We build distribution boards for three-phase supplies and need a hand-operated isolating switch for incoming and outgoing circuits.
The product is a three-pole switch-disconnector with a side handle, fixed to the board's mounting plate inside a closed indoor cabinet.

1. Rating: 250 A continuous, 690 V, 50 Hz, 8 kV impulse, 8 kA for one second, to IEC 60947-3. It is switched off load only (AC-20). IP00 is enough.
2. With the switch OFF, a fitter must see the parted contacts from the side away from the plate. The contacts must be open to inspection and routine care without dismantling.
3. The poles lie 44 mm apart. Each connection takes a 25 mm bar standing on edge, or an M10 cable lug for up to 120 mm², with the hole 12.5 mm from the tip.
4. It fits our existing M6 fixings, 163 mm apart along the row of poles and 69 mm across it.
5. Space: 200 mm along the row of poles, 180 mm over the connection tips, and 225 mm above the plate at the handle's highest point.
6. The handle swings 90 degrees. Switching takes at most 80 N at the middle of the grip. The handle must rest in ON and in OFF against a steady push of 15 N there.
7. A pull of 150 N at the middle of the grip, against an end stop or with one contact stuck, must break nothing. With a stuck contact the handle must not show OFF.
8. An M6 earth connection is needed, and metal that a hand can reach must be bonded to it.
9. Mass: at most 1.6 kg without cable bolts, since one person holds it in place while fixing it.
10. Leave seats for arc chutes, for a possible load-breaking version.
11. Volume is 30,000 a year. The works cost should stay below 30 euros, tooling excluded.

The designer's answer:

**1. What the brief loads**

- Each pole carries 250 A continuously and 8 kA for a second.
- The middle of the grip will lie 120 mm from the shaft. The 150 N pull is then 18 N m, the 80 N limit 9.6 N m, and the 15 N push 1.8 N m.
- An 8 kV impulse asks for about 8 mm in air, so I want at least that at each open gap.

**2. A turning bridge, not a hinged knife**

A hinged blade needs only one break, but it stays live when OFF if the supply comes in at the hinge. Three blades also need a bar to link them. I choose a bridge that turns on the shaft and leaves both terminals, so it is dead when open.

The fixed contacts start 16.5 mm from the axis. The upright blades reach 8.05 mm sideways, which leaves 8.45 mm at each of two gaps; play in the drive can take about 0.45 mm of it and play in the terminal's seat 0.1 mm, which leaves 7.9 mm, just under that aim. The terminals must start slightly further out before release. The blade tips turn at a radius of 24.4 mm and the body's top is 18 mm above the shaft. The open blades therefore stand about 6 mm out of the windows, in plain view.

**3. Many small contacts**

Each pole has four blades of 8 x 2.5 mm, two on each face of the 4 mm terminal. Each blade has a dome at both ends, so four domes share the current at each terminal. I plan for 22 N a dome from forked stainless leaf springs, an estimate to be measured.

At that force a silvered dome has about 0.09 mΩ. A fault peak of 13.6 kA puts 3.4 kA through it, or about 0.3 V; silver melts at 0.37 V. Two wide blades at twice the force would see 1.4 times that voltage and would weld.

The blades have 80 mm² together, 3.1 A/mm², and 64 mm² at their locating pegs, 3.9 A/mm². A moulded locator holds the open domes 3.5 mm apart, and a ground lead-in on the terminal spreads them to 4 mm.

**4. A body sliced at the terminals**

A one-piece frame would need six terminals screwed in, and closed bores for the shaft. I slice the body in the planes of the terminals instead. Four housings then trap the terminals, and two M5 rods clamp the stack. The middle housing is used twice.

The body is 145 x 90 x 36 mm. Solid, at 1.8 g/cm³, it would weigh 0.85 kg, over half the mass limit, so the housings are cored. They are glass-filled polyester (BMC), compression moulded along the shaft with 0.5 to 1 degree of draft. A thermoplastic would creep under the clamp beside hot copper.

The seams would give a creepage path to the rods, so each rod runs in an unbroken glass-epoxy sleeve. The terminal is notched round the rod. That leaves a neck of about 60 mm², 4.2 A/mm². A fault puts 133 A/mm² through it, which heats it by about 125 K in a second.

**5. A shaft without metal between poles**

The blades cross the axis, so a steel shaft can't run through. A one-piece moulded shaft can't pass the ribs that locate it. Three rotors of long-fibre polyester (SMC) are therefore coupled end to end.

With a stuck contact a coupling may carry the full 18 N m. A tongue 5 mm wide across a 23 mm end would see over 100 MPa in shear. An oblong spigot of 14.5 x 12.5 mm sees 18,000 / (0.22 x 14.5 x 12.5²) = 36 MPa. It can't be fitted a quarter turn out, so the handle tells the truth.

**6. Resting in ON and OFF**

Since switching is off load, the contacts need no snap mechanism, and the cost aim rules one out. The hand sets the speed. A cam with two lobes lifts two rollers against four coil springs.

- Each spring has a rate of 36 N/mm and is shortened by 3.5 mm in ON: two give 250 N on a roller. In OFF the roller sits 1 mm further out, with 325 N.
- Holding torque in ON: 2 x 250 N x tan 28° x 15 mm = 4.0 N m.
- Holding torque in OFF: 2 x 325 N x tan 13° x 16 mm = 2.4 N m, or 20 N at the grip.
- Contact friction: 24 domes x 22 N x 0.25 x 20.4 mm = 2.7 N m. The springs can only just draw the contacts home against this, so the contacts must be greased.

Two lugs on the cam meet faces in the detent housing. A pull into ON adds to the springs: 22 N m over two lugs at 13 mm is about 850 N each, on about 15 mm², or 56 MPa on the moulding.

**7. Handle and feet**

The height limit allows a handle of 167 mm above a shaft at 58 mm. I take 143 mm, which keeps the force low and leaves room. The lever is 4 mm C45 steel, 12.6 mm wide. Where it leaves its disc it sees 150 N x 102 mm / 106 mm³ = 145 MPa. Two glass-filled polyamide shells cover its arm.

Each end stands on a 2 mm steel bracket with open slots for the M6 fixings. Four rod holes let one pressing serve both ends.

**8. Making 30,000 a year**

- Terminals and blades: stamped copper, tumbled and silver plated.
- Brackets and shoes: progressive dies, zinc plated; holes stay clear of bends.
- Lever: stamped, key hole broached, hardened and tempered, zinc plated.
- Cam and rollers: sintered steel, hardened. The cam's outline changes only in steps along its axis, so it leaves the press without undercuts.
- Bush: sintered bronze, pressed into the handle-side bracket.
- Rotors and locators: compression moulded SMC.
- Grip shells: injection moulded.
- Contact springs: stamped and bowed from stainless strip. Coil springs: wound from wire, ends closed and ground.
- Sleeves: sawn from tube.
- Bought: rods, nuts, washers, screws, needle rollers as roller pins, polyamide rivets, which are headed hot, and a wave spring.

**9. Order of assembly**

1. Load each rotor with its locator, four greased blades and two leaf springs, which snap over pips.
2. Set up the end housing with both sleeves.
3. Add a loaded rotor with its two terminals, then the next housing, three times.
4. Fit the cam, then the rollers in their shoes. A loading tool shortens the coil springs and pushes them in.
5. Add the brackets, one with its bush, and the rods. Level the feet and tighten the nuts to 1 N m.
6. Fit the earth bolt and the wave spring, then the handle, its grip already riveted to the lever.
7. Test torque, pole resistance and insulation.

**10. Check against the brief**

1. Rating: to be tested, above all temperature rise, impulse and the 8 kA second. The dome voltage has little margin. Straight through the insulation, a terminal is 3 mm from its rod and a contact spring 6.3 mm from the cam.
2. Visible break: met, through a window 15 mm wide above each pole. Access: missed for the blades' lower ends and for the fixed contacts that these meet. They are reached only through the lower windows, which face the plate 40 mm away. Can your plate have an opening there, or is care from the side with a mirror and a bent brush enough? Either way the board must be dead, since the incoming terminals stay live in OFF.
3. Connections: met; 44 mm pitch, 25 x 4 mm palms, 10.5 mm holes 12.5 mm from the tip.
4. Fixings: met, 163 x 69 mm.
5. Space: met; 178 mm along the poles, 154 mm over the tips, 201 mm high. In ON and in OFF the handle reaches about 107 mm sideways from the shaft, past the tips, and needs that room free.
6. Handle: 90 degrees and both rest positions met by calculation. Opening starts at 4.0 + 2.7 = 6.7 N m and should peak near 7.7 N m, or 64 N; to be tested. Let go in mid-swing, the handle stays there.
7. 150 N pull: stresses as above; to be tested on the moulded stops and with a contact held closed. How far a single stuck blade bends where it leaves the rotor has to be worked out first. With a stuck contact the handle doesn't show OFF as long as nothing breaks and no blade yields: four keys with half a degree of play each way let it turn up to about 4 degrees of the 90, plus the drive's twist.
8. Earth: the M6 connection is met, the bonding not yet shown. The rods bond the far bracket; the bush and wave spring bond cam and lever, with continuity to be tested. Plastic bosses would insulate metal grip rivets from the lever, so the two rivets are polyamide, which leaves no metal to touch; their hold has to be tested at the 150 N pull.
9. Mass: met, 1.4 kg.
10. Chute seats: met. Beside both ends of each window the body has recesses 3 mm deep. With seats only at the end away from the arc, a load-breaking version would have to open the other way round. Where the blades leave the terminals, the recesses end 20 mm from the axis: the wall beyond takes the lug's tightening torque, and they would thin it from 5.2 to 2.4 mm.
11. Volume and cost: the processes suit 30,000 a year; not costed, so the 30 euros are unproven until pieces, plating and assembly have been priced. The shared middle housing and bracket, the two-rod clamp and the simple detent serve the aim.

One risk stays open for service. The housings rest on the terminals' edges, so the rod nuts take only 1 N m, about 1 kN a rod. The usual M5 torque would overload the mouldings, so the brackets must be marked with the 1 N m; the model has no such marking yet.

The model that follows has no better way to the blades' lower ends and their fixed contacts. The switch can't be released until you have agreed to one of the two ways of access, the open points above are settled and the tests are passed.

design.py (build123d, millimetres) builds the pieces and their assembly, and ends with product, the parts list, where each made piece names the folder of its shop programs. Its other words: bodies: what moves as one, the first standing still; joins: how the copies of a body hold; joints: a tree, each at 0 in the pose drawn; holds_by: the pair that keeps a setting, or hand, or load; flexible: thin and springy; stops: copies that meet at the end of a range; followers: pushed along until they touch; springs: their two ends; order: each copy with the way it comes from, and how far; show: about six seconds of the product at work; stands: false if it is held, hung or bolted down; mounted: what a wall, door or bench holds; yearly: how many are made in a year; spec: the ratings, loads, sizes and flows of such a product; tools: tool points with their payload.

FILE: design.py
"""Three-pole rotary switch-disconnector, 250 A, 690 V, with side handle, drawn ON.

It has seats for arc chutes but no chutes, so it is switched off load only (IEC 60947-3, AC-20).
Pieces of the stack have the shaft along their Z, the terminals along X, and Y up.
"""
from math import atan2, cos, degrees, radians, sin, tan

from build123d import *


DRAFT, POCKET_DRAFT, PLAY, FIT = 0.5, 1, 0.3, 0.1
PITCH, SHAFT_H, SWING = 44, 58, 90
POLES = (-PITCH, 0, PITCH)

# Housings
BODY_L, BODY_W, BODY_H, BODY_R, WALL = 145, 90, 36, 4, 3
END_L = BODY_L / 2 - PITCH
SEAM_GAP = 0.3  # the housings close on the terminals, so that the tie rods clamp these
WINDOW_W, WINDOW_FRONT, WINDOW_BACK = 15, 21, 17
RECESS_W, RECESS_FROM, RECESS_TO, RECESS_DEEP = 30, 9, 20, 3  # beside both ends of a window; where the blades leave, they spare the wall that takes the lug's torque
END_PARTING = RECESS_W / 2
CHAMBER_R, HUB_BORE, HUB_DEEP, BORE_DRAFT = 25.5, 29, 11, 0.7
CAP_DEEP, RIB, CORNER_R = 8, 2, 0.6
DOWEL_AT, DOWEL_D, DOWEL_H = (29, 10.8), 4, 3

# Tie rods, M5
ROD_AT, ROD_D, ROD_L, ROD_END, ROD_HOLE = (37, 8), 5, 163, 80.5, 5.5
SLEEVE_D, SLEEVE_WALL, SLEEVE_L, SLEEVE_HOLE = 7, 0.9, 117, 7.6

# Terminals: one-hole palms, lug M10, for a 25 bar or a cable lug
BAR_W, BAR_T, BAR_TIP, BAR_HOLE, BAR_END = 25, 4, 77, 10.5, 12.5
PAD_FROM, PAD_TO, PAD_W, LAND_FROM, LAND, NOTCH_R = 16.5, 23.5, 19, 34, 3.5, 5.5
HEEL_FROM, HEEL_TO, HEEL = 31, 38, 15
ENTRY_EDGE = ((PAD_FROM, -PAD_W / 2), (WINDOW_FRONT, -BAR_W / 2))
BEVEL, BEVEL_ANGLE = 0.6, 8

# Rotor
END_D, SLOT_W = 23, 5
HUB_D, HUB_END, JOURNAL = 28, HUB_DEEP - PLAY, 21.8
SPIGOT, KEY_R, SOCKET_AT, SOCKET_DEEP, END_GAP = (14.5, 12.5), 1.5, 13.5, 9.5, 0.5
OPENING_W, OPENING_H, HUB_FLATS, SLOT_DEEP, PIP_D, PIP_H = 16.2, 14.5, 20, 7, 2, 0.4

# Contact pack: four blades a pole, each sprung by itself; its grease is not drawn
BLADE_W, BLADE_T, BLADE_PITCH = 8, 2.5, OPENING_W / 2
DOME_AT, DOME_D, DOME_R, DOME_H, PEG_D, PEG_H = 20, 3.1, 2, 0.7, 3, 1.3
BLADE_BACK = BAR_T / 2 + DOME_H + BLADE_T
LOCATOR_L, LOCATOR_W, EAR_SPAN, EAR_T, LOCATOR_TWIST = 25, 14, 19.2, 2.2, 41
LOCATOR_T = BAR_T + 2 * DOME_H - 0.5  # the open domes stand 0.5 closer than the terminal is thick
LEAF_T, LEAF_W, LEAF_TIP, LEAF_FLAT, LEAF_R = 0.6, OPENING_W - 1, 14, 5, 2.5
LEAF_ANGLE, LEAF_FREE, TOE_ANGLE, TOE_L, SLIT_W, SLIT_FROM = 6, 5, 15, 2, PIP_D + 2 * FIT, 9.5
LEAF_RISE = OPENING_H / 2 - BLADE_BACK - LEAF_T
LEAF_ARM = (LEAF_RISE - (2 * LEAF_R + LEAF_T) * (1 - cos(radians(LEAF_ANGLE)))) / sin(radians(LEAF_ANGLE))

# Two-notch detent and stops; their grease is not drawn
CAM_D, CAM_ROOM, LUG_ANGLE, PEAK_R, LIFT = 30, 31, 24, 2.5, 1.4
DETENT_TILT = -9  # takes the springs past the tie rods
ROLLER_D, ROLLER_W, ROLLER_AT, PIN_D, PIN_L = 7, 5, 15, 2.5, 7.8
ON_FLANK, OFF_FLANK = (ROLLER_AT, 28, 8.5), (16, 13, 12.2)  # a roller's place, its pressure angle there, and the flank's radius
SHOE_T, SHOE_R, SHOE_H, SHOE_L, SHOE_BACK, EYE_D = 1.2, 0.6, CAP_DEEP - PLAY, 6.3, 5, 6.4
COIL_D, COIL_WIRE, COIL_TURNS, COIL_L, COIL_FREE = 9.5, 1.8, 6.5, 20.7, 24.2  # ends closed and ground
COIL_AT, COIL_PITCH = ROLLER_AT + SHOE_BACK, COIL_D + FIT
SHOE_W = 2 * COIL_PITCH

# Brackets
SHEET, BEND_R, BRACKET_W, BRACKET_TOP, FOOT, BORE = 2, 1.5, 84, 15, 16, 24
FOOT_SLOT, FOOT_SLOT_AT, FOOT_SLOT_PITCH = 7, 11, 69  # for M6
EARTH_H, EARTH_HOLE, EARTH_L = 17, 7, 16  # stud M6
BRACKET_AT = BODY_L / 2 - SHEET
CAM_AT, DETENT_AT = PITCH + SOCKET_AT, BRACKET_AT - CAP_DEEP / 2
COIL_SUNK = (COIL_D + PLAY - CAP_DEEP) / 2

# Handle
HANDLE_AT, HANDLE_R, HANDLE_ANGLE, DISC_D = 82, 143, 90 + SWING / 2, 38
GRIP_FROM, GRIP_RIB, GRIP_CORNER, PANEL_RIM, PANEL_DEEP = 14.5, 88, 139, 3.5, 0.8
SHANK_W, TIP_W, ROOT_T, SHANK_T, TIP_T, GRIP_WALL = 18, 24.5, 8, 10.5, 14, 2.4
RIVETS, RIVET_SEAT = (61, 120), 6.5
RIVET_D, RIVET_HOLE, RIVET_GRIP, RIVET_BOSS = 3, 3.2, 6.4, 6.2
LEVER_W, LEVER_T, LEVER_L, LEVER_KEY, SCREW_D, SCREW_L = 12.6, 4, 139, (14, 12), 6, 12
BUSH_BORE, BUSH_D, BUSH_FLANGE, BUSH_TIGHT = 20, 28, 6, 0.05
CAM_SHOULDER = HANDLE_AT - LEVER_T / 2 - CAM_AT
CAM_L = CAM_SHOULDER + LEVER_T - PLAY
LOBE_FROM, LOBE_TO = BRACKET_AT - CAP_DEEP + PLAY - CAM_AT, BRACKET_AT - PLAY - CAM_AT

# Standard parts: bore, outside or across flats, height
NUT_5, WASHER_5, LOCK_5 = (5, 8, 4.7), (5.3, 10, 1), (5.1, 9.2, 1.2)
NUT_6, WASHER_6, LOCK_6, WIDE_6 = (6, 10, 5.2), (6.4, 12, 1.6), (6.1, 11.8, 1.6), (6.4, 18, 1.6)
WAVE_SPRING = (20.5, 27, HANDLE_AT - LEVER_T / 2 - BODY_L / 2 - BUSH_FLANGE)  # keeps the cam against the earthed bush

UP = (Align.CENTER, Align.CENTER, Align.MIN)
SIDES = (Plane.YZ, Plane.YZ.rotated((0, 0, 180)))


def patch(x0, x1, y0, y1, r=0):
    with BuildSketch() as s:
        with Locations(((x0 + x1) / 2, (y0 + y1) / 2)):
            Rectangle(x1 - x0, y1 - y0)
        if r:
            fillet(s.vertices(), r)
    return s.sketch


def oblong(size, play=0, angle=0):
    """A drive key that can't be fitted a quarter turn out, so that the handle tells the truth."""
    with BuildSketch() as s:
        RectangleRounded(size[0] + play, size[1] + play, KEY_R + play / 2, rotation=angle)
    return s.sketch


def disc(d, at=(0, 0)):
    with BuildSketch() as s:
        with Locations(at):
            Circle(d / 2)
    return s.sketch


def sector(d, middle, angle):
    with BuildSketch() as s:
        Polygon((0, 0), *[(d * cos(radians(a)), d * sin(radians(a))) for a in (middle - angle / 2, middle, middle + angle / 2)], align=None)
        Circle(d / 2, mode=Mode.INTERSECT)
    return s.sketch


def twice(*shapes):
    """The shapes, and the same half a turn round the shaft."""
    with BuildSketch() as s:
        with PolarLocations(0, 2):
            add(shapes)
    return s.sketch


def sink(shape, start, end, draft=POCKET_DRAFT):
    """Cuts a drafted pocket into the piece in hand."""
    extrude(shape.moved(Pos(0, 0, start)), end - start, taper=draft, mode=Mode.SUBTRACT)


def housing_block(length):
    """The body's outside, drafted from its parting line down to Z = 0."""
    with BuildPart() as p:
        with BuildSketch(Plane.YX.offset(-length)):
            RectangleRounded(BODY_H, BODY_W, BODY_R)
        extrude(amount=length, taper=DRAFT)
    return p.part


def chamber_outline():
    """The blades' room and its two windows; behind each window a block backs the fixed contact."""
    with BuildSketch() as s:
        Circle(CHAMBER_R)
        add(twice(patch(-WINDOW_FRONT, WINDOW_BACK, 0, BODY_H)))
        add(twice(patch(WINDOW_BACK, BODY_W, PAD_W / 2 - PLAY, BODY_W, CORNER_R)), mode=Mode.SUBTRACT)
    return s.sketch


def beside_bearing():
    with BuildSketch() as s:
        add(patch(JOURNAL / 2, CHAMBER_R, -BAR_W / 2, OPENING_W / 2))
        Circle(CHAMBER_R - CORNER_R, mode=Mode.INTERSECT)
        Circle(HUB_BORE / 2 + WALL, mode=Mode.SUBTRACT)
        fillet([v for v in s.vertices() if abs(v.Y) > 1], CORNER_R)
    return s.sketch


def pole_side(length, pocket, journal=JOURNAL):
    """Half a pole, from the seam at Z = 0: chamber, windows, recesses, bearing and terminal seats."""
    with BuildSketch() as seat:
        add(terminal_outline(relief=PLAY - FIT))
        offset(amount=FIT)
    with BuildPart() as p:
        add(housing_block(length))
        sink(chamber_outline(), 0, WINDOW_W / 2)
        sink(twice(*[patch(*reach, BODY_H / 2 - RECESS_DEEP, BODY_H) for reach in ((RECESS_FROM, BODY_W), (-RECESS_TO, -RECESS_FROM))]), 0, RECESS_W / 2)
        sink(disc(HUB_BORE), 0, HUB_DEEP)
        sink(disc(journal + PLAY), HUB_DEEP, length, DRAFT)
        sink(twice(disc(SLEEVE_HOLE, ROD_AT)), 0, length, DRAFT)
        sink(twice(beside_bearing()), 0, pocket)  # coring
        sink(twice(patch(CHAMBER_R + WALL, BODY_W / 2 - BODY_R, RIB - BAR_W / 2, LAND - WALL, 1.5)), 0, pocket)
        extrude(twice(seat.sketch), BAR_T / 2, mode=Mode.SUBTRACT)
        split(bisect_by=Plane.XY.offset(SEAM_GAP / 2))
    return p.part


def dowels(seam):
    """Adds the two pegs that line up the next housing."""
    extrude(Plane.XY.offset(seam - SEAM_GAP / 2) * twice(disc(DOWEL_D, DOWEL_AT)), DOWEL_H, taper=POCKET_DRAFT)


def dowel_holes():
    sink(twice(disc(DOWEL_D + FIT, DOWEL_AT)), 0, DOWEL_H + PLAY)


def bracket_side(journal, *coring):
    """The outer part of an end housing, from its rim at Z = 0."""
    length = END_L - END_PARTING
    with BuildPart() as p:
        add(housing_block(length))
        sink(patch(-(BRACKET_W + PLAY) / 2, (BRACKET_W + PLAY) / 2, -BODY_H, BRACKET_TOP + PLAY / 2, SHEET), 0, SHEET)
        extrude(Plane.YX.offset(-length) * disc(journal + 2 * FIT), length, taper=-DRAFT, mode=Mode.SUBTRACT)
        sink(twice(disc(ROD_HOLE, ROD_AT)), SHEET, length, DRAFT)
        sink(twice(*[patch(CAM_D / 2 + RIB, *reach, 1.5) for reach in coring]), SHEET, SHEET + CAP_DEEP)
    return p.part


def socket_bore():
    """Takes a rotor's socket end, and leaves a rib that locates the rotors on both sides."""
    with BuildPart() as p:
        extrude(Plane.YX.offset(-PITCH) * disc(HUB_BORE), PITCH - SOCKET_AT + PLAY, taper=BORE_DRAFT)
    return p.part


def detent_room():
    """The tracks in which the cam's lugs bear and stop, the lobes' room, and the channel for shoes and springs."""
    floor, track_floor, length = END_L - SHEET - CAP_DEEP, SOCKET_AT - PLAY, 2 * (COIL_AT + COIL_L)
    spread = degrees(4 * (floor - SOCKET_AT) * tan(radians(DRAFT)) / CAM_D)
    with BuildPart() as p:
        with BuildSketch(Plane.XY.offset(floor)) as track:
            add(twice(disc(JOURNAL + PLAY), sector(BODY_H, 90, SWING + LUG_ANGLE + spread)))
            fillet([v for v in track.vertices() if 1 < abs(v.Y) and Vector(v).length < HUB_D / 2], 0.5)
        extrude(amount=track_floor - floor, taper=DRAFT)
        with Locations((0, 0, track_floor)):
            Cone((CAM_D + FIT) / 2, (CAM_D + PLAY) / 2, floor - track_floor, align=UP, mode=Mode.INTERSECT)
        with Locations((0, 0, floor)):
            Cone(CAM_ROOM / 2, CAM_ROOM / 2 + 2 * FIT, END_L - floor, align=UP)
        with BuildSketch(Plane.XY.offset(END_L)):
            Rectangle(length + 2 * FIT, SHOE_W + PLAY + FIT)
        extrude(amount=floor - END_L, taper=DRAFT)
        with Locations((0, 0, DETENT_AT - PITCH - COIL_SUNK)), GridLocations(length - COIL_L - PLAY, COIL_PITCH, 2, 2):
            Cylinder(COIL_PITCH / 2, COIL_L + PLAY, rotation=(0, 90, 0))
    return p.part.rotate(Axis.Z, DETENT_TILT)


def make_middle_housing():
    with BuildPart() as p:
        add(pole_side(PITCH / 2, (PITCH - WALL) / 2))
        mirror(about=Plane.XY.offset(PITCH / 2))
        add(socket_bore(), mode=Mode.SUBTRACT)
        dowel_holes()
        dowels(PITCH)
    return p.part


def make_detent_housing():
    with BuildPart() as p:
        add(pole_side(END_PARTING, END_PARTING - RIB))
        mirror(bracket_side(JOURNAL, (ROD_AT[0] - NOTCH_R, COIL_PITCH, BRACKET_TOP - 0.5)), Plane.XY.offset(END_L / 2))
        add(detent_room(), mode=Mode.SUBTRACT)
        dowel_holes()
    return p.part


def make_end_housing():
    x, y, rib = BRACKET_W / 2 - 0.5, BRACKET_TOP - 0.5, ROD_AT[1] / 2
    with BuildPart() as p:
        add(bracket_side(END_D, (x, -y, -rib - RIB), (x, -rib, rib - PLAY), (ROD_AT[0] - NOTCH_R, rib + RIB, y)))
        mirror(pole_side(END_PARTING, END_PARTING, END_D), Plane.XY.offset(END_L / 2))
        dowels(END_L)
    return p.part


def terminal_outline(relief=0):
    """Its straight edges take the lug's torque, heel and shoulder a pull or push. The seat is relieved at the thin walls."""
    half, heel = BAR_W / 2, HEEL + relief
    with BuildSketch() as s:
        Polygon(*ENTRY_EDGE, (HEEL_FROM, -half), (HEEL_FROM, -heel), (HEEL_TO, -heel), (HEEL_TO, -half), (BAR_TIP, -half), (BAR_TIP, half),
                (BODY_W / 2, half), (BODY_W / 2, LAND), (LAND_FROM, LAND), (PAD_TO, PAD_W / 2), (PAD_FROM, PAD_W / 2), align=None)
        add(disc(2 * (NOTCH_R - relief), ROD_AT), mode=Mode.SUBTRACT)
        fillet([v for v in s.vertices() if (Vector(v) - ROD_AT).length > NOTCH_R + PLAY], 0.8)
    return s.sketch


def make_terminal():
    a, b = map(Vector, ENTRY_EDGE)
    run = BEVEL / tan(radians(BEVEL_ANGLE))
    with BuildPart() as p:
        extrude(terminal_outline(), BAR_T)
        with Locations((BAR_TIP - BAR_END, 0)):
            Hole(BAR_HOLE / 2)
        with BuildSketch(Plane(a + (0, 0, BAR_T / 2), x_dir=(b - a).rotate(Axis.Z, 90), z_dir=b - a)):  # lead-in for the blades
            Polygon((-run, BAR_T / 2 - 2 * BEVEL), (run, BAR_T / 2), (-run, BAR_T / 2), align=None)
            mirror(about=Plane.XZ)
        extrude(amount=BAR_W, both=True, mode=Mode.SUBTRACT)
    return p.part


def rotor_step(d, z0, z1):
    """A length of rotor, its ends drafted along the cross opening."""
    with BuildPart() as p:
        extrude(Plane.YZ * patch(-HUB_D, HUB_D, z0, z1), HUB_D, both=True, taper=DRAFT)
        extrude(disc(d).rotate(Axis.Z, 90), PITCH, both=True, mode=Mode.INTERSECT)
    return p.part


def spigot_outline(play=0):
    """It stands on a corner, so that all four flats leave the mould."""
    return oblong(SPIGOT, play, degrees(atan2(*[side - 2 * KEY_R for side in SPIGOT])))


def rotor_body(hub_from):
    """The hub for one pole's blades, its journal, and the tapered spigot by which it is driven."""
    root, tip = SOCKET_AT - END_GAP - PLAY, SOCKET_AT + SOCKET_DEEP - END_GAP
    with BuildPart() as p:
        add(rotor_step(HUB_D, hub_from, HUB_END))
        add(rotor_step(JOURNAL, 0, SOCKET_AT - END_GAP))
        extrude(Plane.XY.offset(root) * spigot_outline(), tip + FIT - root, taper=DRAFT)
        fillet(p.edges(Select.NEW), 0.4)
        chamfer(p.edges().group_by(Axis.Z)[-1], 0.5)
        add(rotor_step(HUB_BORE, -PITCH, tip), mode=Mode.INTERSECT)
        with BuildSketch(Plane.YZ):
            RectangleRounded(OPENING_W, OPENING_H, 0.5)
        extrude(amount=HUB_D, both=True, taper=-DRAFT, mode=Mode.SUBTRACT)
        for side in SIDES:  # flats for the locator's ears
            extrude(side.offset(HUB_FLATS / 2) * patch(-HUB_D, HUB_D, -OPENING_H / 2 - PLAY, OPENING_H / 2 + PLAY), HUB_D / 2, taper=-DRAFT, mode=Mode.SUBTRACT)
        for wall in (Plane.XY, Plane.YX):  # pips over which the contact springs snap
            extrude(wall.offset(-OPENING_H / 2 - FIT) * disc(PIP_D), PIP_H + FIT, taper=5)
    return p.part


def make_rotor():
    """Its socket drives the next pole."""
    mouth = SOCKET_AT - PITCH
    with BuildPart() as p:
        add(rotor_body(mouth))
        sink(spigot_outline(FIT), mouth, mouth + SOCKET_DEEP, DRAFT)
    return p.part


def make_end_rotor():
    """The last pole's rotor, whose slotted end shows in the far bracket."""
    with BuildPart() as p:
        add(rotor_body(-HUB_END))
        add(rotor_step(END_D, -END_L, 1 - HUB_END))
        extrude(Plane.YZ * patch(-SLOT_W / 2, SLOT_W / 2, -PITCH, SLOT_DEEP - END_L, 0.5), HUB_D, both=True, taper=-DRAFT, mode=Mode.SUBTRACT)
        for side in SIDES:  # coring
            extrude(side.offset(2.5) * patch(-6, 6, -17.5, -13, 1.5), HUB_D / 2, taper=-DRAFT, mode=Mode.SUBTRACT)
    return p.part


def blade_outline():
    with BuildSketch() as s:
        SlotCenterToCenter(2 * DOME_AT, BLADE_W)
    return s.sketch


def make_blade():
    with BuildPart() as p:
        extrude(blade_outline(), BLADE_T)
        for z, mode in ((BLADE_T, Mode.ADD), (0, Mode.SUBTRACT)):  # a half-sheared peg and embossed contact domes
            with Locations((0, 0, z)):
                Cylinder(PEG_D / 2, PEG_H, align=UP, mode=mode)
                with GridLocations(2 * DOME_AT, 0, 2, 1):
                    Cone(DOME_D / 2 + DOME_H, DOME_D / 2, DOME_H, align=UP, mode=mode)
        fillet(p.edges().filter_by(GeomType.CIRCLE).group_by(Axis.Z)[-2], DOME_R)
    return p.part


def make_locator():
    """It passes the rotor's opening diagonally, and a twist brings its ears onto the flats."""
    with BuildPart() as p:
        with BuildSketch() as s:
            Rectangle(LOCATOR_L, OPENING_W - PLAY)
            add(twice(patch(HUB_FLATS / 2 + FIT, LOCATOR_L / 2, -EAR_SPAN / 2, EAR_SPAN / 2)))
            fillet(s.vertices(), 0.3)
        extrude(amount=EAR_T / 2, both=True, taper=DRAFT)
        with BuildSketch():
            RectangleRounded(LOCATOR_L - 1, LOCATOR_W, 1)
        extrude(amount=LOCATOR_T / 2, both=True, taper=DRAFT)
        with GridLocations(0, BLADE_PITCH, 1, 2):
            Hole((PEG_D + PLAY) / 2)
    return p.part


def leaf_outline(reach):
    with BuildSketch() as s:
        side = [(-reach, LEAF_TIP / 2), (-SLIT_FROM, LEAF_W / 2), (SLIT_FROM, LEAF_W / 2), (reach, LEAF_TIP / 2)]
        Polygon(*[(x, -y) for x, y in side], *side[::-1], align=None)
        fillet([v for v in s.vertices() if abs(v.X) > SLIT_FROM + 1], 0.5)
    return s.sketch


def make_contact_spring():
    """A bowed leaf, forked at both ends: its middle bears on the rotor, and a turned-down toe behind each dome."""
    a, b, r = radians(LEAF_ANGLE), radians(TOE_ANGLE), LEAF_R + LEAF_T / 2
    knee = Vector(LEAF_FLAT / 2 + r * tan(a / 2), LEAF_T / 2)
    ball = knee + Vector(cos(a), sin(a)) * (LEAF_ARM + r * tan(a / 2) + r * tan((a + b) / 2))
    tip = ball + Vector(cos(b), -sin(b)) * (TOE_L + r * tan((a + b) / 2))
    with BuildPart() as p:
        with BuildSketch(Plane.XZ):
            with BuildLine():
                FilletPolyline(*[(-v.X, v.Y) for v in (tip, ball, knee)], knee, ball, tip, radius=r)
            trace(line_width=LEAF_T)
        extrude(amount=LEAF_W, both=True)
        with BuildSketch():
            add(leaf_outline(tip.X + LEAF_T / 2 * sin(b)))
            Circle(SLIT_W / 2, mode=Mode.SUBTRACT)
            with PolarLocations(DOME_AT, 2):
                SlotCenterToCenter(2 * (DOME_AT - SLIT_FROM), SLIT_W, mode=Mode.SUBTRACT)
        extrude(amount=OPENING_H, mode=Mode.INTERSECT)
    return p.part


def flank(roller_at, angle, radius):
    """The circle that a roller on the X axis touches at this pressure angle."""
    return Pos(roller_at, 0) * Rot(0, 0, 180 - angle) * disc(2 * radius, (radius + ROLLER_D / 2, 0))


def cam_outline(lobes=True):
    """Hub, two lugs and two lobes with round crowns: over the last degrees the rollers draw the lugs onto the ON or the OFF stops."""
    with BuildSketch() as lobe:
        add(flank(*ON_FLANK))
        add(flank(OFF_FLANK[0], -OFF_FLANK[1], OFF_FLANK[2]), rotation=SWING, mode=Mode.INTERSECT)
        Circle(ROLLER_AT + LIFT - ROLLER_D / 2, mode=Mode.INTERSECT)
        split(bisect_by=Plane.ZX)
        fillet(lobe.vertices().sort_by_distance((0, 0, 0))[-2:], PEAK_R)
    with BuildSketch() as s:
        add(twice(disc(JOURNAL), sector(CAM_D, 90 + SWING / 2, LUG_ANGLE)))
        fillet([v for v in s.vertices() if abs(v.Y) > 1], 0.5)
        if lobes:
            add(twice(lobe.sketch))
    return s.sketch.rotate(Axis.Z, DETENT_TILT)


def make_cam():
    """Its hub and lugs run in the detent housing and its journal in the bush; it drives the nearest rotor's spigot."""
    with BuildPart() as p:
        extrude(cam_outline(lobes=False), LOBE_FROM)
        extrude(Plane.XY.offset(LOBE_FROM) * cam_outline(), LOBE_TO - LOBE_FROM)
        extrude(disc(JOURNAL), BRACKET_AT - CAM_AT)
        extrude(disc(BUSH_BORE - FIT), CAM_SHOULDER)
        extrude(oblong(LEVER_KEY, angle=HANDLE_ANGLE), CAM_L)
        sink(spigot_outline(FIT), 0, SOCKET_DEEP, DRAFT)
        Hole(SCREW_D / 2)
    return p.part


def make_bush():
    """Oil-filled bronze, pressed into the bracket; both ends are thrust faces."""
    with BuildPart() as p:
        extrude(disc(BUSH_D), BUSH_FLANGE)
        extrude(disc(BORE + BUSH_TIGHT), -SHEET)
        Hole(BUSH_BORE / 2)
    return p.part


def cheek_outline(start, pin):
    """A cheek of the shoe, from Y = start to the eye round the pin."""
    with BuildSketch() as s:
        add([patch(-SHOE_W / 2, SHOE_W / 2, start, pin + SHOE_L - SHOE_BACK), disc(EYE_D, (0, pin))])
        fillet([v for v in s.vertices() if v.Y > pin], SHOE_R)
    return s.sketch


def make_shoe():
    """A steel channel: two springs bear on its back, and its cheeks carry the roller's pin."""
    x, z = (SHOE_H - SHOE_T) / 2, SHOE_T / 2
    with BuildPart() as p:
        with BuildSketch(Plane.YZ):
            with BuildLine():
                FilletPolyline((-x, 2 * SHOE_L), (-x, z), (x, z), (x, 2 * SHOE_L), radius=SHOE_R + SHOE_T / 2)
            trace(line_width=SHOE_T)
        extrude(amount=SHOE_W, both=True)
        with BuildSketch(Plane.XZ):
            add(cheek_outline(0, SHOE_BACK))
            add(disc(PIN_D + FIT, (0, SHOE_BACK)), mode=Mode.SUBTRACT)
        extrude(amount=SHOE_H, both=True, mode=Mode.INTERSECT)
    return p.part


def ring(bore, outside, height):
    with BuildPart() as p:
        Cylinder(outside / 2, height, align=UP)
        Hole(bore / 2)
    return p.part


def make_detent_spring():
    return ring(COIL_D - 2 * COIL_WIRE, COIL_D, COIL_L)


def make_roller():
    return ring(PIN_D + FIT, ROLLER_D, ROLLER_W)


def make_sleeve():
    return ring(SLEEVE_D - 2 * SLEEVE_WALL, SLEEVE_D, SLEEVE_L)


def make_bracket():
    """Four rod holes let one pressing serve both ends."""
    sole = SHEET / 2 - SHAFT_H
    with BuildPart() as p:
        with BuildSketch(Plane.YZ):
            with BuildLine():
                FilletPolyline((BRACKET_TOP, SHEET / 2), (sole, SHEET / 2), (sole, FOOT), radius=BEND_R + SHEET / 2)
            trace(line_width=SHEET)
        extrude(amount=BRACKET_W / 2, both=True)
        fillet(p.edges().filter_by(Axis.Z).group_by(Axis.Y)[-1], SHEET)
        Hole(BORE / 2)
        with GridLocations(2 * ROD_AT[0], 2 * ROD_AT[1], 2, 2):
            Hole(ROD_HOLE / 2)
        with Locations((0, EARTH_H - SHAFT_H)):
            Hole(EARTH_HOLE / 2)
        with BuildSketch(Plane.XZ.offset(SHAFT_H)):
            with Locations((-FOOT_SLOT_PITCH / 2, FOOT), (FOOT_SLOT_PITCH / 2, FOOT)):
                SlotCenterToCenter(2 * (FOOT - FOOT_SLOT_AT), FOOT_SLOT, rotation=90)
        extrude(amount=-SHEET, mode=Mode.SUBTRACT)
        fillet(p.edges().filter_by(Axis.Y).group_by(Axis.Z)[-1], SHEET / 2)
    return p.part


def lever_outline():
    with BuildSketch() as s:
        Circle(DISC_D / 2)
        add(patch(0, LEVER_L, -LEVER_W / 2, LEVER_W / 2))
        fillet(s.vertices(), 3)
    return s.sketch


def make_lever():
    with BuildPart() as p:
        with BuildSketch():
            add(lever_outline())
            add(oblong(LEVER_KEY, FIT), mode=Mode.SUBTRACT)
            with Locations([(r, 0) for r in RIVETS]):
                Circle(RIVET_BOSS / 2, mode=Mode.SUBTRACT)
        extrude(amount=LEVER_T)
    return p.part


def grip_outline(start, inset=0):
    shank, tip, corner = SHANK_W / 2 - inset, TIP_W / 2 - inset, GRIP_CORNER - inset / 2
    with BuildSketch() as s:
        with BuildLine():
            Polyline((corner, tip), (GRIP_RIB, shank), (start, shank), (start, -shank), (GRIP_RIB, -shank), (corner, -tip))
            ThreePointArc((corner, -tip), (HANDLE_R - inset, 0), (corner, tip))
        make_face()
        fillet(s.vertices().group_by(Axis.X)[1], 100)
        fillet(s.vertices().group_by(Axis.X)[-1], 1.5)
    return s.sketch


def grip_room():
    """The hollow of a shell, open toward the lever's disc."""
    with BuildPart() as p:
        extrude(grip_outline(0, GRIP_WALL), LEVER_T / 2, taper=1)
        extrude(disc(DISC_D + 6), LEVER_T / 2, taper=3)
        with Locations([(r, 0) for r in RIVETS]):  # bosses that enter the lever
            Cone(RIVET_BOSS / 2 - FIT, (RIVET_BOSS - FIT) / 2, LEVER_T / 2, align=UP, mode=Mode.SUBTRACT)
    return p.part


def make_grip_shell():
    slope = (TIP_T - SHANK_T) / 2 / (HANDLE_R + 1 - GRIP_RIB)
    floor = Plane((0, 0, SHANK_T / 2 - slope * GRIP_RIB - PANEL_DEEP), x_dir=(1, 0, slope), z_dir=(-slope, 0, 1))
    with BuildPart() as p:
        extrude(grip_outline(GRIP_FROM), TIP_T, taper=1)
        with BuildSketch(Plane.XZ) as side:
            Polygon((0, 0), (HANDLE_R + 1, 0), (HANDLE_R + 1, TIP_T / 2), (GRIP_RIB, SHANK_T / 2), (0, ROOT_T / 2), align=None)
            fillet(side.vertices().group_by(Axis.X)[1], 100)
        extrude(amount=TIP_W, both=True, mode=Mode.INTERSECT)
        fillet([e for e in p.edges() if e.bounding_box().min.Z > 1], 1)
        with BuildSketch(floor) as panel:  # sunk panel
            add(grip_outline(0, PANEL_RIM))
            add(patch(0, GRIP_RIB + 4, -TIP_W, TIP_W), mode=Mode.SUBTRACT)
            fillet(panel.vertices().group_by(Axis.X)[0], 5)
        extrude(amount=2 * PANEL_DEEP, taper=-20, mode=Mode.SUBTRACT)
        with BuildSketch(Plane.XY.offset(SHANK_T / 2 - 1)):  # cross rib
            with Locations((GRIP_RIB, 0)):
                RectangleRounded(2.8, SHANK_W - 0.6, 1)
        extrude(amount=1.8, taper=20)
        add(grip_room(), mode=Mode.SUBTRACT)
        with Locations([(r, 0, RIVET_GRIP / 2) for r in RIVETS]):
            Hole(RIVET_HOLE / 2)
            Cone(RIVET_SEAT / 2, RIVET_SEAT / 2 + 0.1, TIP_T / 2, align=UP, mode=Mode.SUBTRACT)
        split(bisect_by=Plane.XY.offset(SEAM_GAP / 2))  # the rivets close the shells on the lever
    return p.part


def hexagon(flats, height):
    with BuildPart() as p:
        Cylinder(flats * 0.58, height, align=UP)
        chamfer(p.edges().filter_by(GeomType.CIRCLE), flats * 0.085)
        with BuildSketch():
            RegularPolygon(flats / 2, 6, major_radius=False, rotation=30)
        extrude(amount=height, mode=Mode.INTERSECT)
    return p.part


def make_nut(d, flats, height):
    with BuildPart() as p:
        add(hexagon(flats, height))
        Hole(d / 2)
    return p.part


def make_bolt(length):
    with BuildPart() as p:
        extrude(disc(SCREW_D), -length)
        chamfer(p.edges().sort_by(Axis.Z)[0], 0.6)
        add(hexagon(NUT_6[1], 4))
    return p.part


def make_spring_washer(bore, outside, height):
    """As it lies when tightened flat."""
    with BuildPart() as p:
        add(ring(bore, outside, height))
        extrude(patch(0, outside, -0.3, 0.3), height, mode=Mode.SUBTRACT)
    return p.part


def make_tie_rod():
    with BuildPart() as p:
        extrude(disc(ROD_D), -ROD_L)
        chamfer(p.edges().filter_by(GeomType.CIRCLE), 0.6)
    return p.part


def make_roller_pin():
    with BuildPart() as p:
        Cylinder(PIN_D / 2, PIN_L)
        fillet(p.edges().filter_by(GeomType.CIRCLE), 0.2)
    return p.part


def make_rivet():
    """As it is after setting, and named by its grip: the second head is formed hot from a shank 10 long."""
    with BuildPart() as p:
        with Locations((0, 0, -1)):
            Sphere(2.8)
        split(bisect_by=Plane.XY)
        extrude(disc(RIVET_D), -RIVET_GRIP / 2)
        mirror(about=Plane.XY.offset(-RIVET_GRIP / 2))
    return p.part


def on_shaft(x, z=SHAFT_H):
    return Pos(x, 0, z) * Plane.YZ.location


if __name__ == "__main__":
    middle, terminal, rotor, blade, locator, leaf = make_middle_housing(), make_terminal(), make_rotor(), make_blade(), make_locator(), make_contact_spring()
    bracket, shell, shoe = make_bracket(), make_grip_shell(), make_shoe()
    poles = [on_shaft(x) for x in POLES]
    turns, flips = (Rot(), Rot(0, 0, 180)), (Rot(), Rot(180, 0, 0))
    rods = [on_shaft(0) * turn * Pos(*ROD_AT) for turn in turns]
    rod_ends = [rod * flip * Pos(0, 0, BODY_L / 2) for flip in flips for rod in rods]
    detents = [on_shaft(DETENT_AT) * Rot(0, 0, DETENT_TILT) * turn for turn in turns]
    pair = [Pos(0, side * BLADE_PITCH / 2, -BLADE_BACK) for side in (-1, 1)]
    coils = [Pos(COIL_AT, side * COIL_PITCH / 2, -COIL_SUNK) * Rot(0, 90, 0) for side in (-1, 1)]
    handle = on_shaft(HANDLE_AT) * Rot(0, 0, HANDLE_ANGLE)
    hub = HANDLE_AT + LEVER_T / 2
    assembly = Compound(children=[
        on_shaft(-BODY_L / 2) * make_end_housing(),  # End housing-1
        *[pole * middle for pole in poles[:2]],  # Middle housing
        poles[2] * make_detent_housing(),  # Detent housing-1
        *[pole * turn * Pos(0, 0, -BAR_T / 2) * terminal for pole in poles for turn in turns],  # Terminal
        poles[0] * make_end_rotor(),  # End rotor-1
        *[pole * rotor for pole in poles[1:]],  # Rotor
        *[pole * locator for pole in poles],  # Locator
        *[pole * flip * place * blade for pole in poles for flip in flips for place in pair],  # Contact blade
        *[pole * flip * Pos(0, 0, -OPENING_H / 2) * leaf for pole in poles for flip in flips],  # Contact spring
        on_shaft(CAM_AT) * make_cam(),  # Cam-1
        *[place * Pos(ROLLER_AT, 0, -ROLLER_W / 2) * make_roller() for place in detents],  # Roller
        *[place * Pos(ROLLER_AT, 0) * make_roller_pin() for place in detents],  # Roller pin
        *[place * Pos(COIL_AT, 0) * Rot(0, -90, 90) * shoe for place in detents],  # Shoe
        *[place * coil * make_detent_spring() for place in detents for coil in coils],  # Detent spring
        *[turn * on_shaft(BRACKET_AT) * bracket for turn in turns],  # Bracket
        on_shaft(BODY_L / 2) * make_bush(),  # Bush-1
        *[rod * Pos(0, 0, -SLEEVE_L / 2) * make_sleeve() for rod in rods],  # Sleeve
        *[rod * Pos(0, 0, ROD_END) * make_tie_rod() for rod in rods],  # Tie rod
        *[end * ring(*WASHER_5) for end in rod_ends],  # Rod washer
        *[end * Pos(0, 0, WASHER_5[2]) * make_spring_washer(*LOCK_5) for end in rod_ends],  # Rod spring washer
        *[end * Pos(0, 0, WASHER_5[2] + LOCK_5[2]) * make_nut(*NUT_5) for end in rod_ends],  # Rod nut
        on_shaft(BODY_L / 2 + BUSH_FLANGE) * ring(*WAVE_SPRING),  # Wave spring-1
        handle * Pos(0, 0, -LEVER_T / 2) * make_lever(),  # Lever-1
        *[handle * flip * shell for flip in flips],  # Grip shell
        *[handle * Pos(r, 0, RIVET_GRIP / 2) * make_rivet() for r in RIVETS],  # Rivet
        on_shaft(hub) * ring(*WIDE_6),  # Lever washer-1
        on_shaft(hub + WIDE_6[2]) * make_spring_washer(*LOCK_6),  # Spring washer-1
        on_shaft(hub + WIDE_6[2] + LOCK_6[2]) * make_bolt(SCREW_L),  # Lever screw-1
        *[on_shaft(x, EARTH_H) * ring(*WASHER_6) for x in (BODY_L / 2, BRACKET_AT - WASHER_6[2])],  # Earth washer
        on_shaft(BODY_L / 2 + WASHER_6[2], EARTH_H) * make_spring_washer(*LOCK_6),  # Spring washer-2
        on_shaft(BODY_L / 2 + WASHER_6[2] + LOCK_6[2], EARTH_H) * make_bolt(EARTH_L),  # Earth bolt-1
        on_shaft(BRACKET_AT - WASHER_6[2] - NUT_6[2], EARTH_H) * make_nut(*NUT_6),  # Earth nut-1
    ])

LEFT, RIGHT, FRONT, BACK = [-1, 0, 0], [1, 0, 0], [0, -1, 0], [0, 1, 0]
ROTORS = ("End rotor-1", "Rotor-1", "Rotor-2")
DETENTS = ((1, 1), (2, -1))  # copy, and its side of the shaft
CREAM, IVORY, YELLOW_ZINC = "#e6cf9a plastic", "#dcd6b8 plastic", "#b8a25a zinc steel"


def put(way, travel, *copies):
    return {"put": list(copies), "from": way, "travel": travel}


def in_channel(side, along, across=0, x=DETENT_AT, z=SHAFT_H):
    """A point of the spring channel on that side of the shaft."""
    return list(Vector(x, 0, z) + Vector(0, along, across).rotate(Axis.X, DETENT_TILT) * side)


def pole_steps(n):
    """A rotor is loaded aside, and is laid into the open housing with its two terminals."""
    a, b = 2 * n - 1, 2 * n
    return [{"group": f"pole {n}", "steps": [
        {"put": [ROTORS[n - 1]]},
        {**put(FRONT, 40, f"Locator-{n}"), "turn": {"at": [POLES[n - 1], 0, SHAFT_H], "axis": BACK, "angle": LOCATOR_TWIST}},
        *[{"put": [f"Contact blade-{k}"], "path": [[side * PEG_H, 0, 0], [0, -60, 0]]} for k, side in enumerate((-1, -1, 1, 1), 4 * n - 3)],
        *[put(FRONT, 60, f"Contact spring-{k}") for k in (a, b)],
        put([0, 0.6, 0.8], 30, f"Terminal-{a}"), put([0, -0.6, -0.8], 30, f"Terminal-{b}")]},  # lead-in first
        put(RIGHT, BODY_L, f"@pole {n}")]


def plunger_steps(n, side):
    """The roller is pinned in its shoe aside; a loading tool shortens the springs and pushes them in behind it."""
    return [{"group": f"plunger {n}", "steps": [{"put": [f"Shoe-{n}"]}, put([0, -side, 0], 15, f"Roller-{n}"), put(RIGHT, 15, f"Roller pin-{n}")]},
            put(RIGHT, 30, f"@plunger {n}"), *[put(RIGHT, 30, f"Detent spring-{k}") for k in (2 * n - 1, 2 * n)]]


product = {
    "name": "Three-pole switch-disconnector 250 A with side handle",
    "yearly": 30000,
    "pieces": {
        "End housing": {"folder": "end_housing", "material": "BMC", "finish": CREAM},
        "Middle housing": {"folder": "middle_housing", "material": "BMC", "finish": CREAM},
        "Detent housing": {"folder": "detent_housing", "material": "BMC", "finish": CREAM},
        "Terminal": {"folder": "terminal", "material": "copper ETP", "finish": "silver"},
        "End rotor": {"folder": "end_rotor", "material": "SMC", "finish": IVORY},
        "Rotor": {"folder": "rotor", "material": "SMC", "finish": IVORY},
        "Locator": {"folder": "locator", "material": "SMC", "finish": IVORY},
        "Contact blade": {"folder": "contact_blade", "material": "copper ETP", "finish": "silver"},
        "Contact spring": {"folder": "contact_spring", "material": "stainless spring steel 301", "finish": "stainless steel", "flexible": True},
        "Cam": {"folder": "cam", "material": "sintered steel", "finish": "blackened steel"},
        "Bush": {"folder": "bush", "material": "sintered bronze", "finish": "bronze"},
        "Roller": {"folder": "roller", "material": "sintered steel", "finish": "blackened steel"},
        "Shoe": {"folder": "shoe", "material": "steel DC01", "finish": "zinc steel"},
        "Detent spring": {"folder": "detent_spring", "material": "spring steel", "finish": "phosphated steel"},
        "Bracket": {"folder": "bracket", "material": "steel DC01", "finish": "zinc steel"},
        "Sleeve": {"folder": "sleeve", "material": "filament-wound GRP", "finish": "#7a4a2a plastic"},
        "Lever": {"folder": "lever", "material": "steel C45", "finish": "zinc steel"},
        "Grip shell": {"folder": "grip_shell", "material": "PA6-GF30", "finish": "black plastic"},
        "Roller pin": {"bought": f"hardened needle roller DIN 5402 {PIN_D}x{PIN_L}", "material": "bearing steel 100Cr6", "finish": "steel", "grams": 0.3},
        "Tie rod": {"bought": f"ROD M5x{ROD_L}", "finish": YELLOW_ZINC},
        "Rod washer": {"bought": "ISO7089 M5", "finish": YELLOW_ZINC},
        "Rod spring washer": {"bought": "spring washer DIN 127 B5", "material": "spring steel", "finish": YELLOW_ZINC, "grams": 0.4},
        "Rod nut": {"bought": "ISO4032 M5", "finish": YELLOW_ZINC},  # tightened to 1 N m, since the mouldings bear on the terminals' edges
        "Rivet": {"bought": f"RIVET {RIVET_D}x{RIVET_GRIP}", "material": "PA66", "finish": "black plastic"},  # no metal to touch that isn't earthed
        "Wave spring": {"bought": "single-turn wave spring for a 20 shaft and 28 bore, free 3, 50 N at 1.5", "material": "stainless spring steel 301",
                        "finish": "stainless steel", "grams": 0.7},
        "Lever washer": {"bought": "large washer ISO 7093 6", "material": "mild steel S235", "finish": "zinc steel", "grams": 2.8},
        "Spring washer": {"bought": "spring washer DIN 127 B6", "material": "spring steel", "finish": "zinc steel", "grams": 0.9},
        "Lever screw": {"bought": f"ISO4017 M6x{SCREW_L}", "finish": "zinc steel"},
        "Earth washer": {"bought": "ISO7089 M6", "finish": "zinc steel"},
        "Earth bolt": {"bought": f"ISO4017 M6x{EARTH_L}", "finish": "zinc steel"},
        "Earth nut": {"bought": "ISO4032 M6", "finish": "zinc steel"},
    },
    "bodies": {
        "frame": ["End housing-1"],
        # each key has half a degree of backlash, and the blades float: in OFF their springs close them onto the locator
        "rotor": ["Cam-1", "Lever-1", "Grip shell-1", "Grip shell-2", "Rivet-1", "Rivet-2", "Lever washer-1", "Spring washer-1", "Lever screw-1",
                  *ROTORS, *[f"Locator-{n}" for n in (1, 2, 3)],
                  *[f"Contact blade-{n}" for n in range(1, 13)], *[f"Contact spring-{n}" for n in range(1, 7)]],
        **{f"follower {n}": [f"Shoe-{n}", f"Roller pin-{n}", f"Detent spring-{2 * n - 1}", f"Detent spring-{2 * n}"] for n, _ in DETENTS},
        **{f"roller {n}": [f"Roller-{n}"] for n, _ in DETENTS},
    },
    "joins": [[f"Contact spring-{n}", ROTORS[(n - 1) // 2], "snap"] for n in range(1, 7)] + [["Bush-1", "Bracket-1", "press"]],
    "joints": [
        # 0 is ON and 90 is OFF; both rollers hold the cam, and one is named
        {"name": "handle", "type": "hinge", "on": "frame", "moves": "rotor", "at": [0, 0, SHAFT_H], "axis": LEFT, "range": [0, SWING], "holds_by": ["Roller-1", "Cam-1"]},
        *[{"name": f"detent {n}", "type": "slide", "on": "frame", "moves": f"follower {n}", "at": in_channel(side, ROLLER_AT),
           "axis": in_channel(side, 1, x=0, z=0), "range": [0, LIFT]} for n, side in DETENTS],
        *[{"name": f"roll {n}", "type": "hinge", "on": f"follower {n}", "moves": f"roller {n}", "at": in_channel(side, ROLLER_AT), "axis": RIGHT} for n, side in DETENTS],
    ],
    "stops": [{"joint": "handle", "at": angle, "between": ["Cam-1", "Detent housing-1"]} for angle in (0, SWING)],
    "followers": [{"joint": f"detent {n}", "between": [f"Roller-{n}", "Cam-1"], "toward": -1} for n, _ in DETENTS],
    "springs": [{"copy": f"Detent spring-{k}", "from": [f"follower {n}", in_channel(side, COIL_AT, across, DETENT_AT - COIL_SUNK)],
                 "to": ["frame", in_channel(side, COIL_AT + COIL_L, across, DETENT_AT - COIL_SUNK)]}
                for n, side in DETENTS for k, across in enumerate((-COIL_PITCH / 2, COIL_PITCH / 2), 2 * n - 1)],
    "order": [
        {"put": ["End housing-1"]}, put(RIGHT, 30, "Sleeve-1", "Sleeve-2"),
        *pole_steps(1), put(RIGHT, BODY_L, "Middle housing-1"),
        *pole_steps(2), put(RIGHT, BODY_L, "Middle housing-2"),
        *pole_steps(3), put(RIGHT, 40, "Detent housing-1"),
        put(RIGHT, 30, "Cam-1"), *plunger_steps(*DETENTS[0]), *plunger_steps(*DETENTS[1]),
        {"group": "bearing", "steps": [{"put": ["Bracket-1"]}, put(RIGHT, 10, "Bush-1")]},
        put(RIGHT, 30, "@bearing"), put(LEFT, 30, "Bracket-2"), put(LEFT, ROD_L, "Tie rod-1", "Tie rod-2"),
        *[put(way, 20, f"{piece}-{n}", f"{piece}-{n + 1}") for way, n in ((RIGHT, 1), (LEFT, 3)) for piece in ("Rod washer", "Rod spring washer", "Rod nut")],
        {"group": "earth", "steps": [{"put": ["Earth bolt-1"]}, put(LEFT, 20, "Spring washer-2"), put(LEFT, 20, "Earth washer-1")]},
        put(RIGHT, 30, "@earth"), put(LEFT, 20, "Earth washer-2"), put(LEFT, 20, "Earth nut-1"),
        {"group": "handle", "steps": [{"put": ["Lever-1"]}, put(RIGHT, 10, "Grip shell-1"), put(LEFT, 10, "Grip shell-2"), put(LEFT, 20, "Rivet-1", "Rivet-2")]},
        *[put(RIGHT, 20, copy) for copy in ("Wave spring-1", "@handle", "Lever washer-1", "Spring washer-1", "Lever screw-1")],
    ],
    "show": [{"move": {"handle": angle}, "seconds": seconds} for angle, seconds in ((SWING / 2, 1.4), (SWING, 0.4), (SWING, 1.2), (SWING / 2, 1.4), (0, 0.4), (0, 1.2))],
    "stands": False,
    "mounted": ["Bracket-1", "Bracket-2"],
    "spec": {
        "volts": 690, "amps": 250, "hz": 50, "ka": 8, "bil_kv": 8, "watts_lost": 27, "cooling": "AN", "ip": 0, "grams": 1400,  # IP00, for a closed cabinet
        "swap": {"pull": [0, 0, 1], "grip": "Middle housing-1", "live": False, "tools": True},
        "mates": [*[[f"Terminal-{n}", "lug M10"] for n in range(1, 7)], ["Earth bolt-1", "stud M6"]],
        "loads": [{"joint": "handle", "newton_metres": 18}],
    },
}
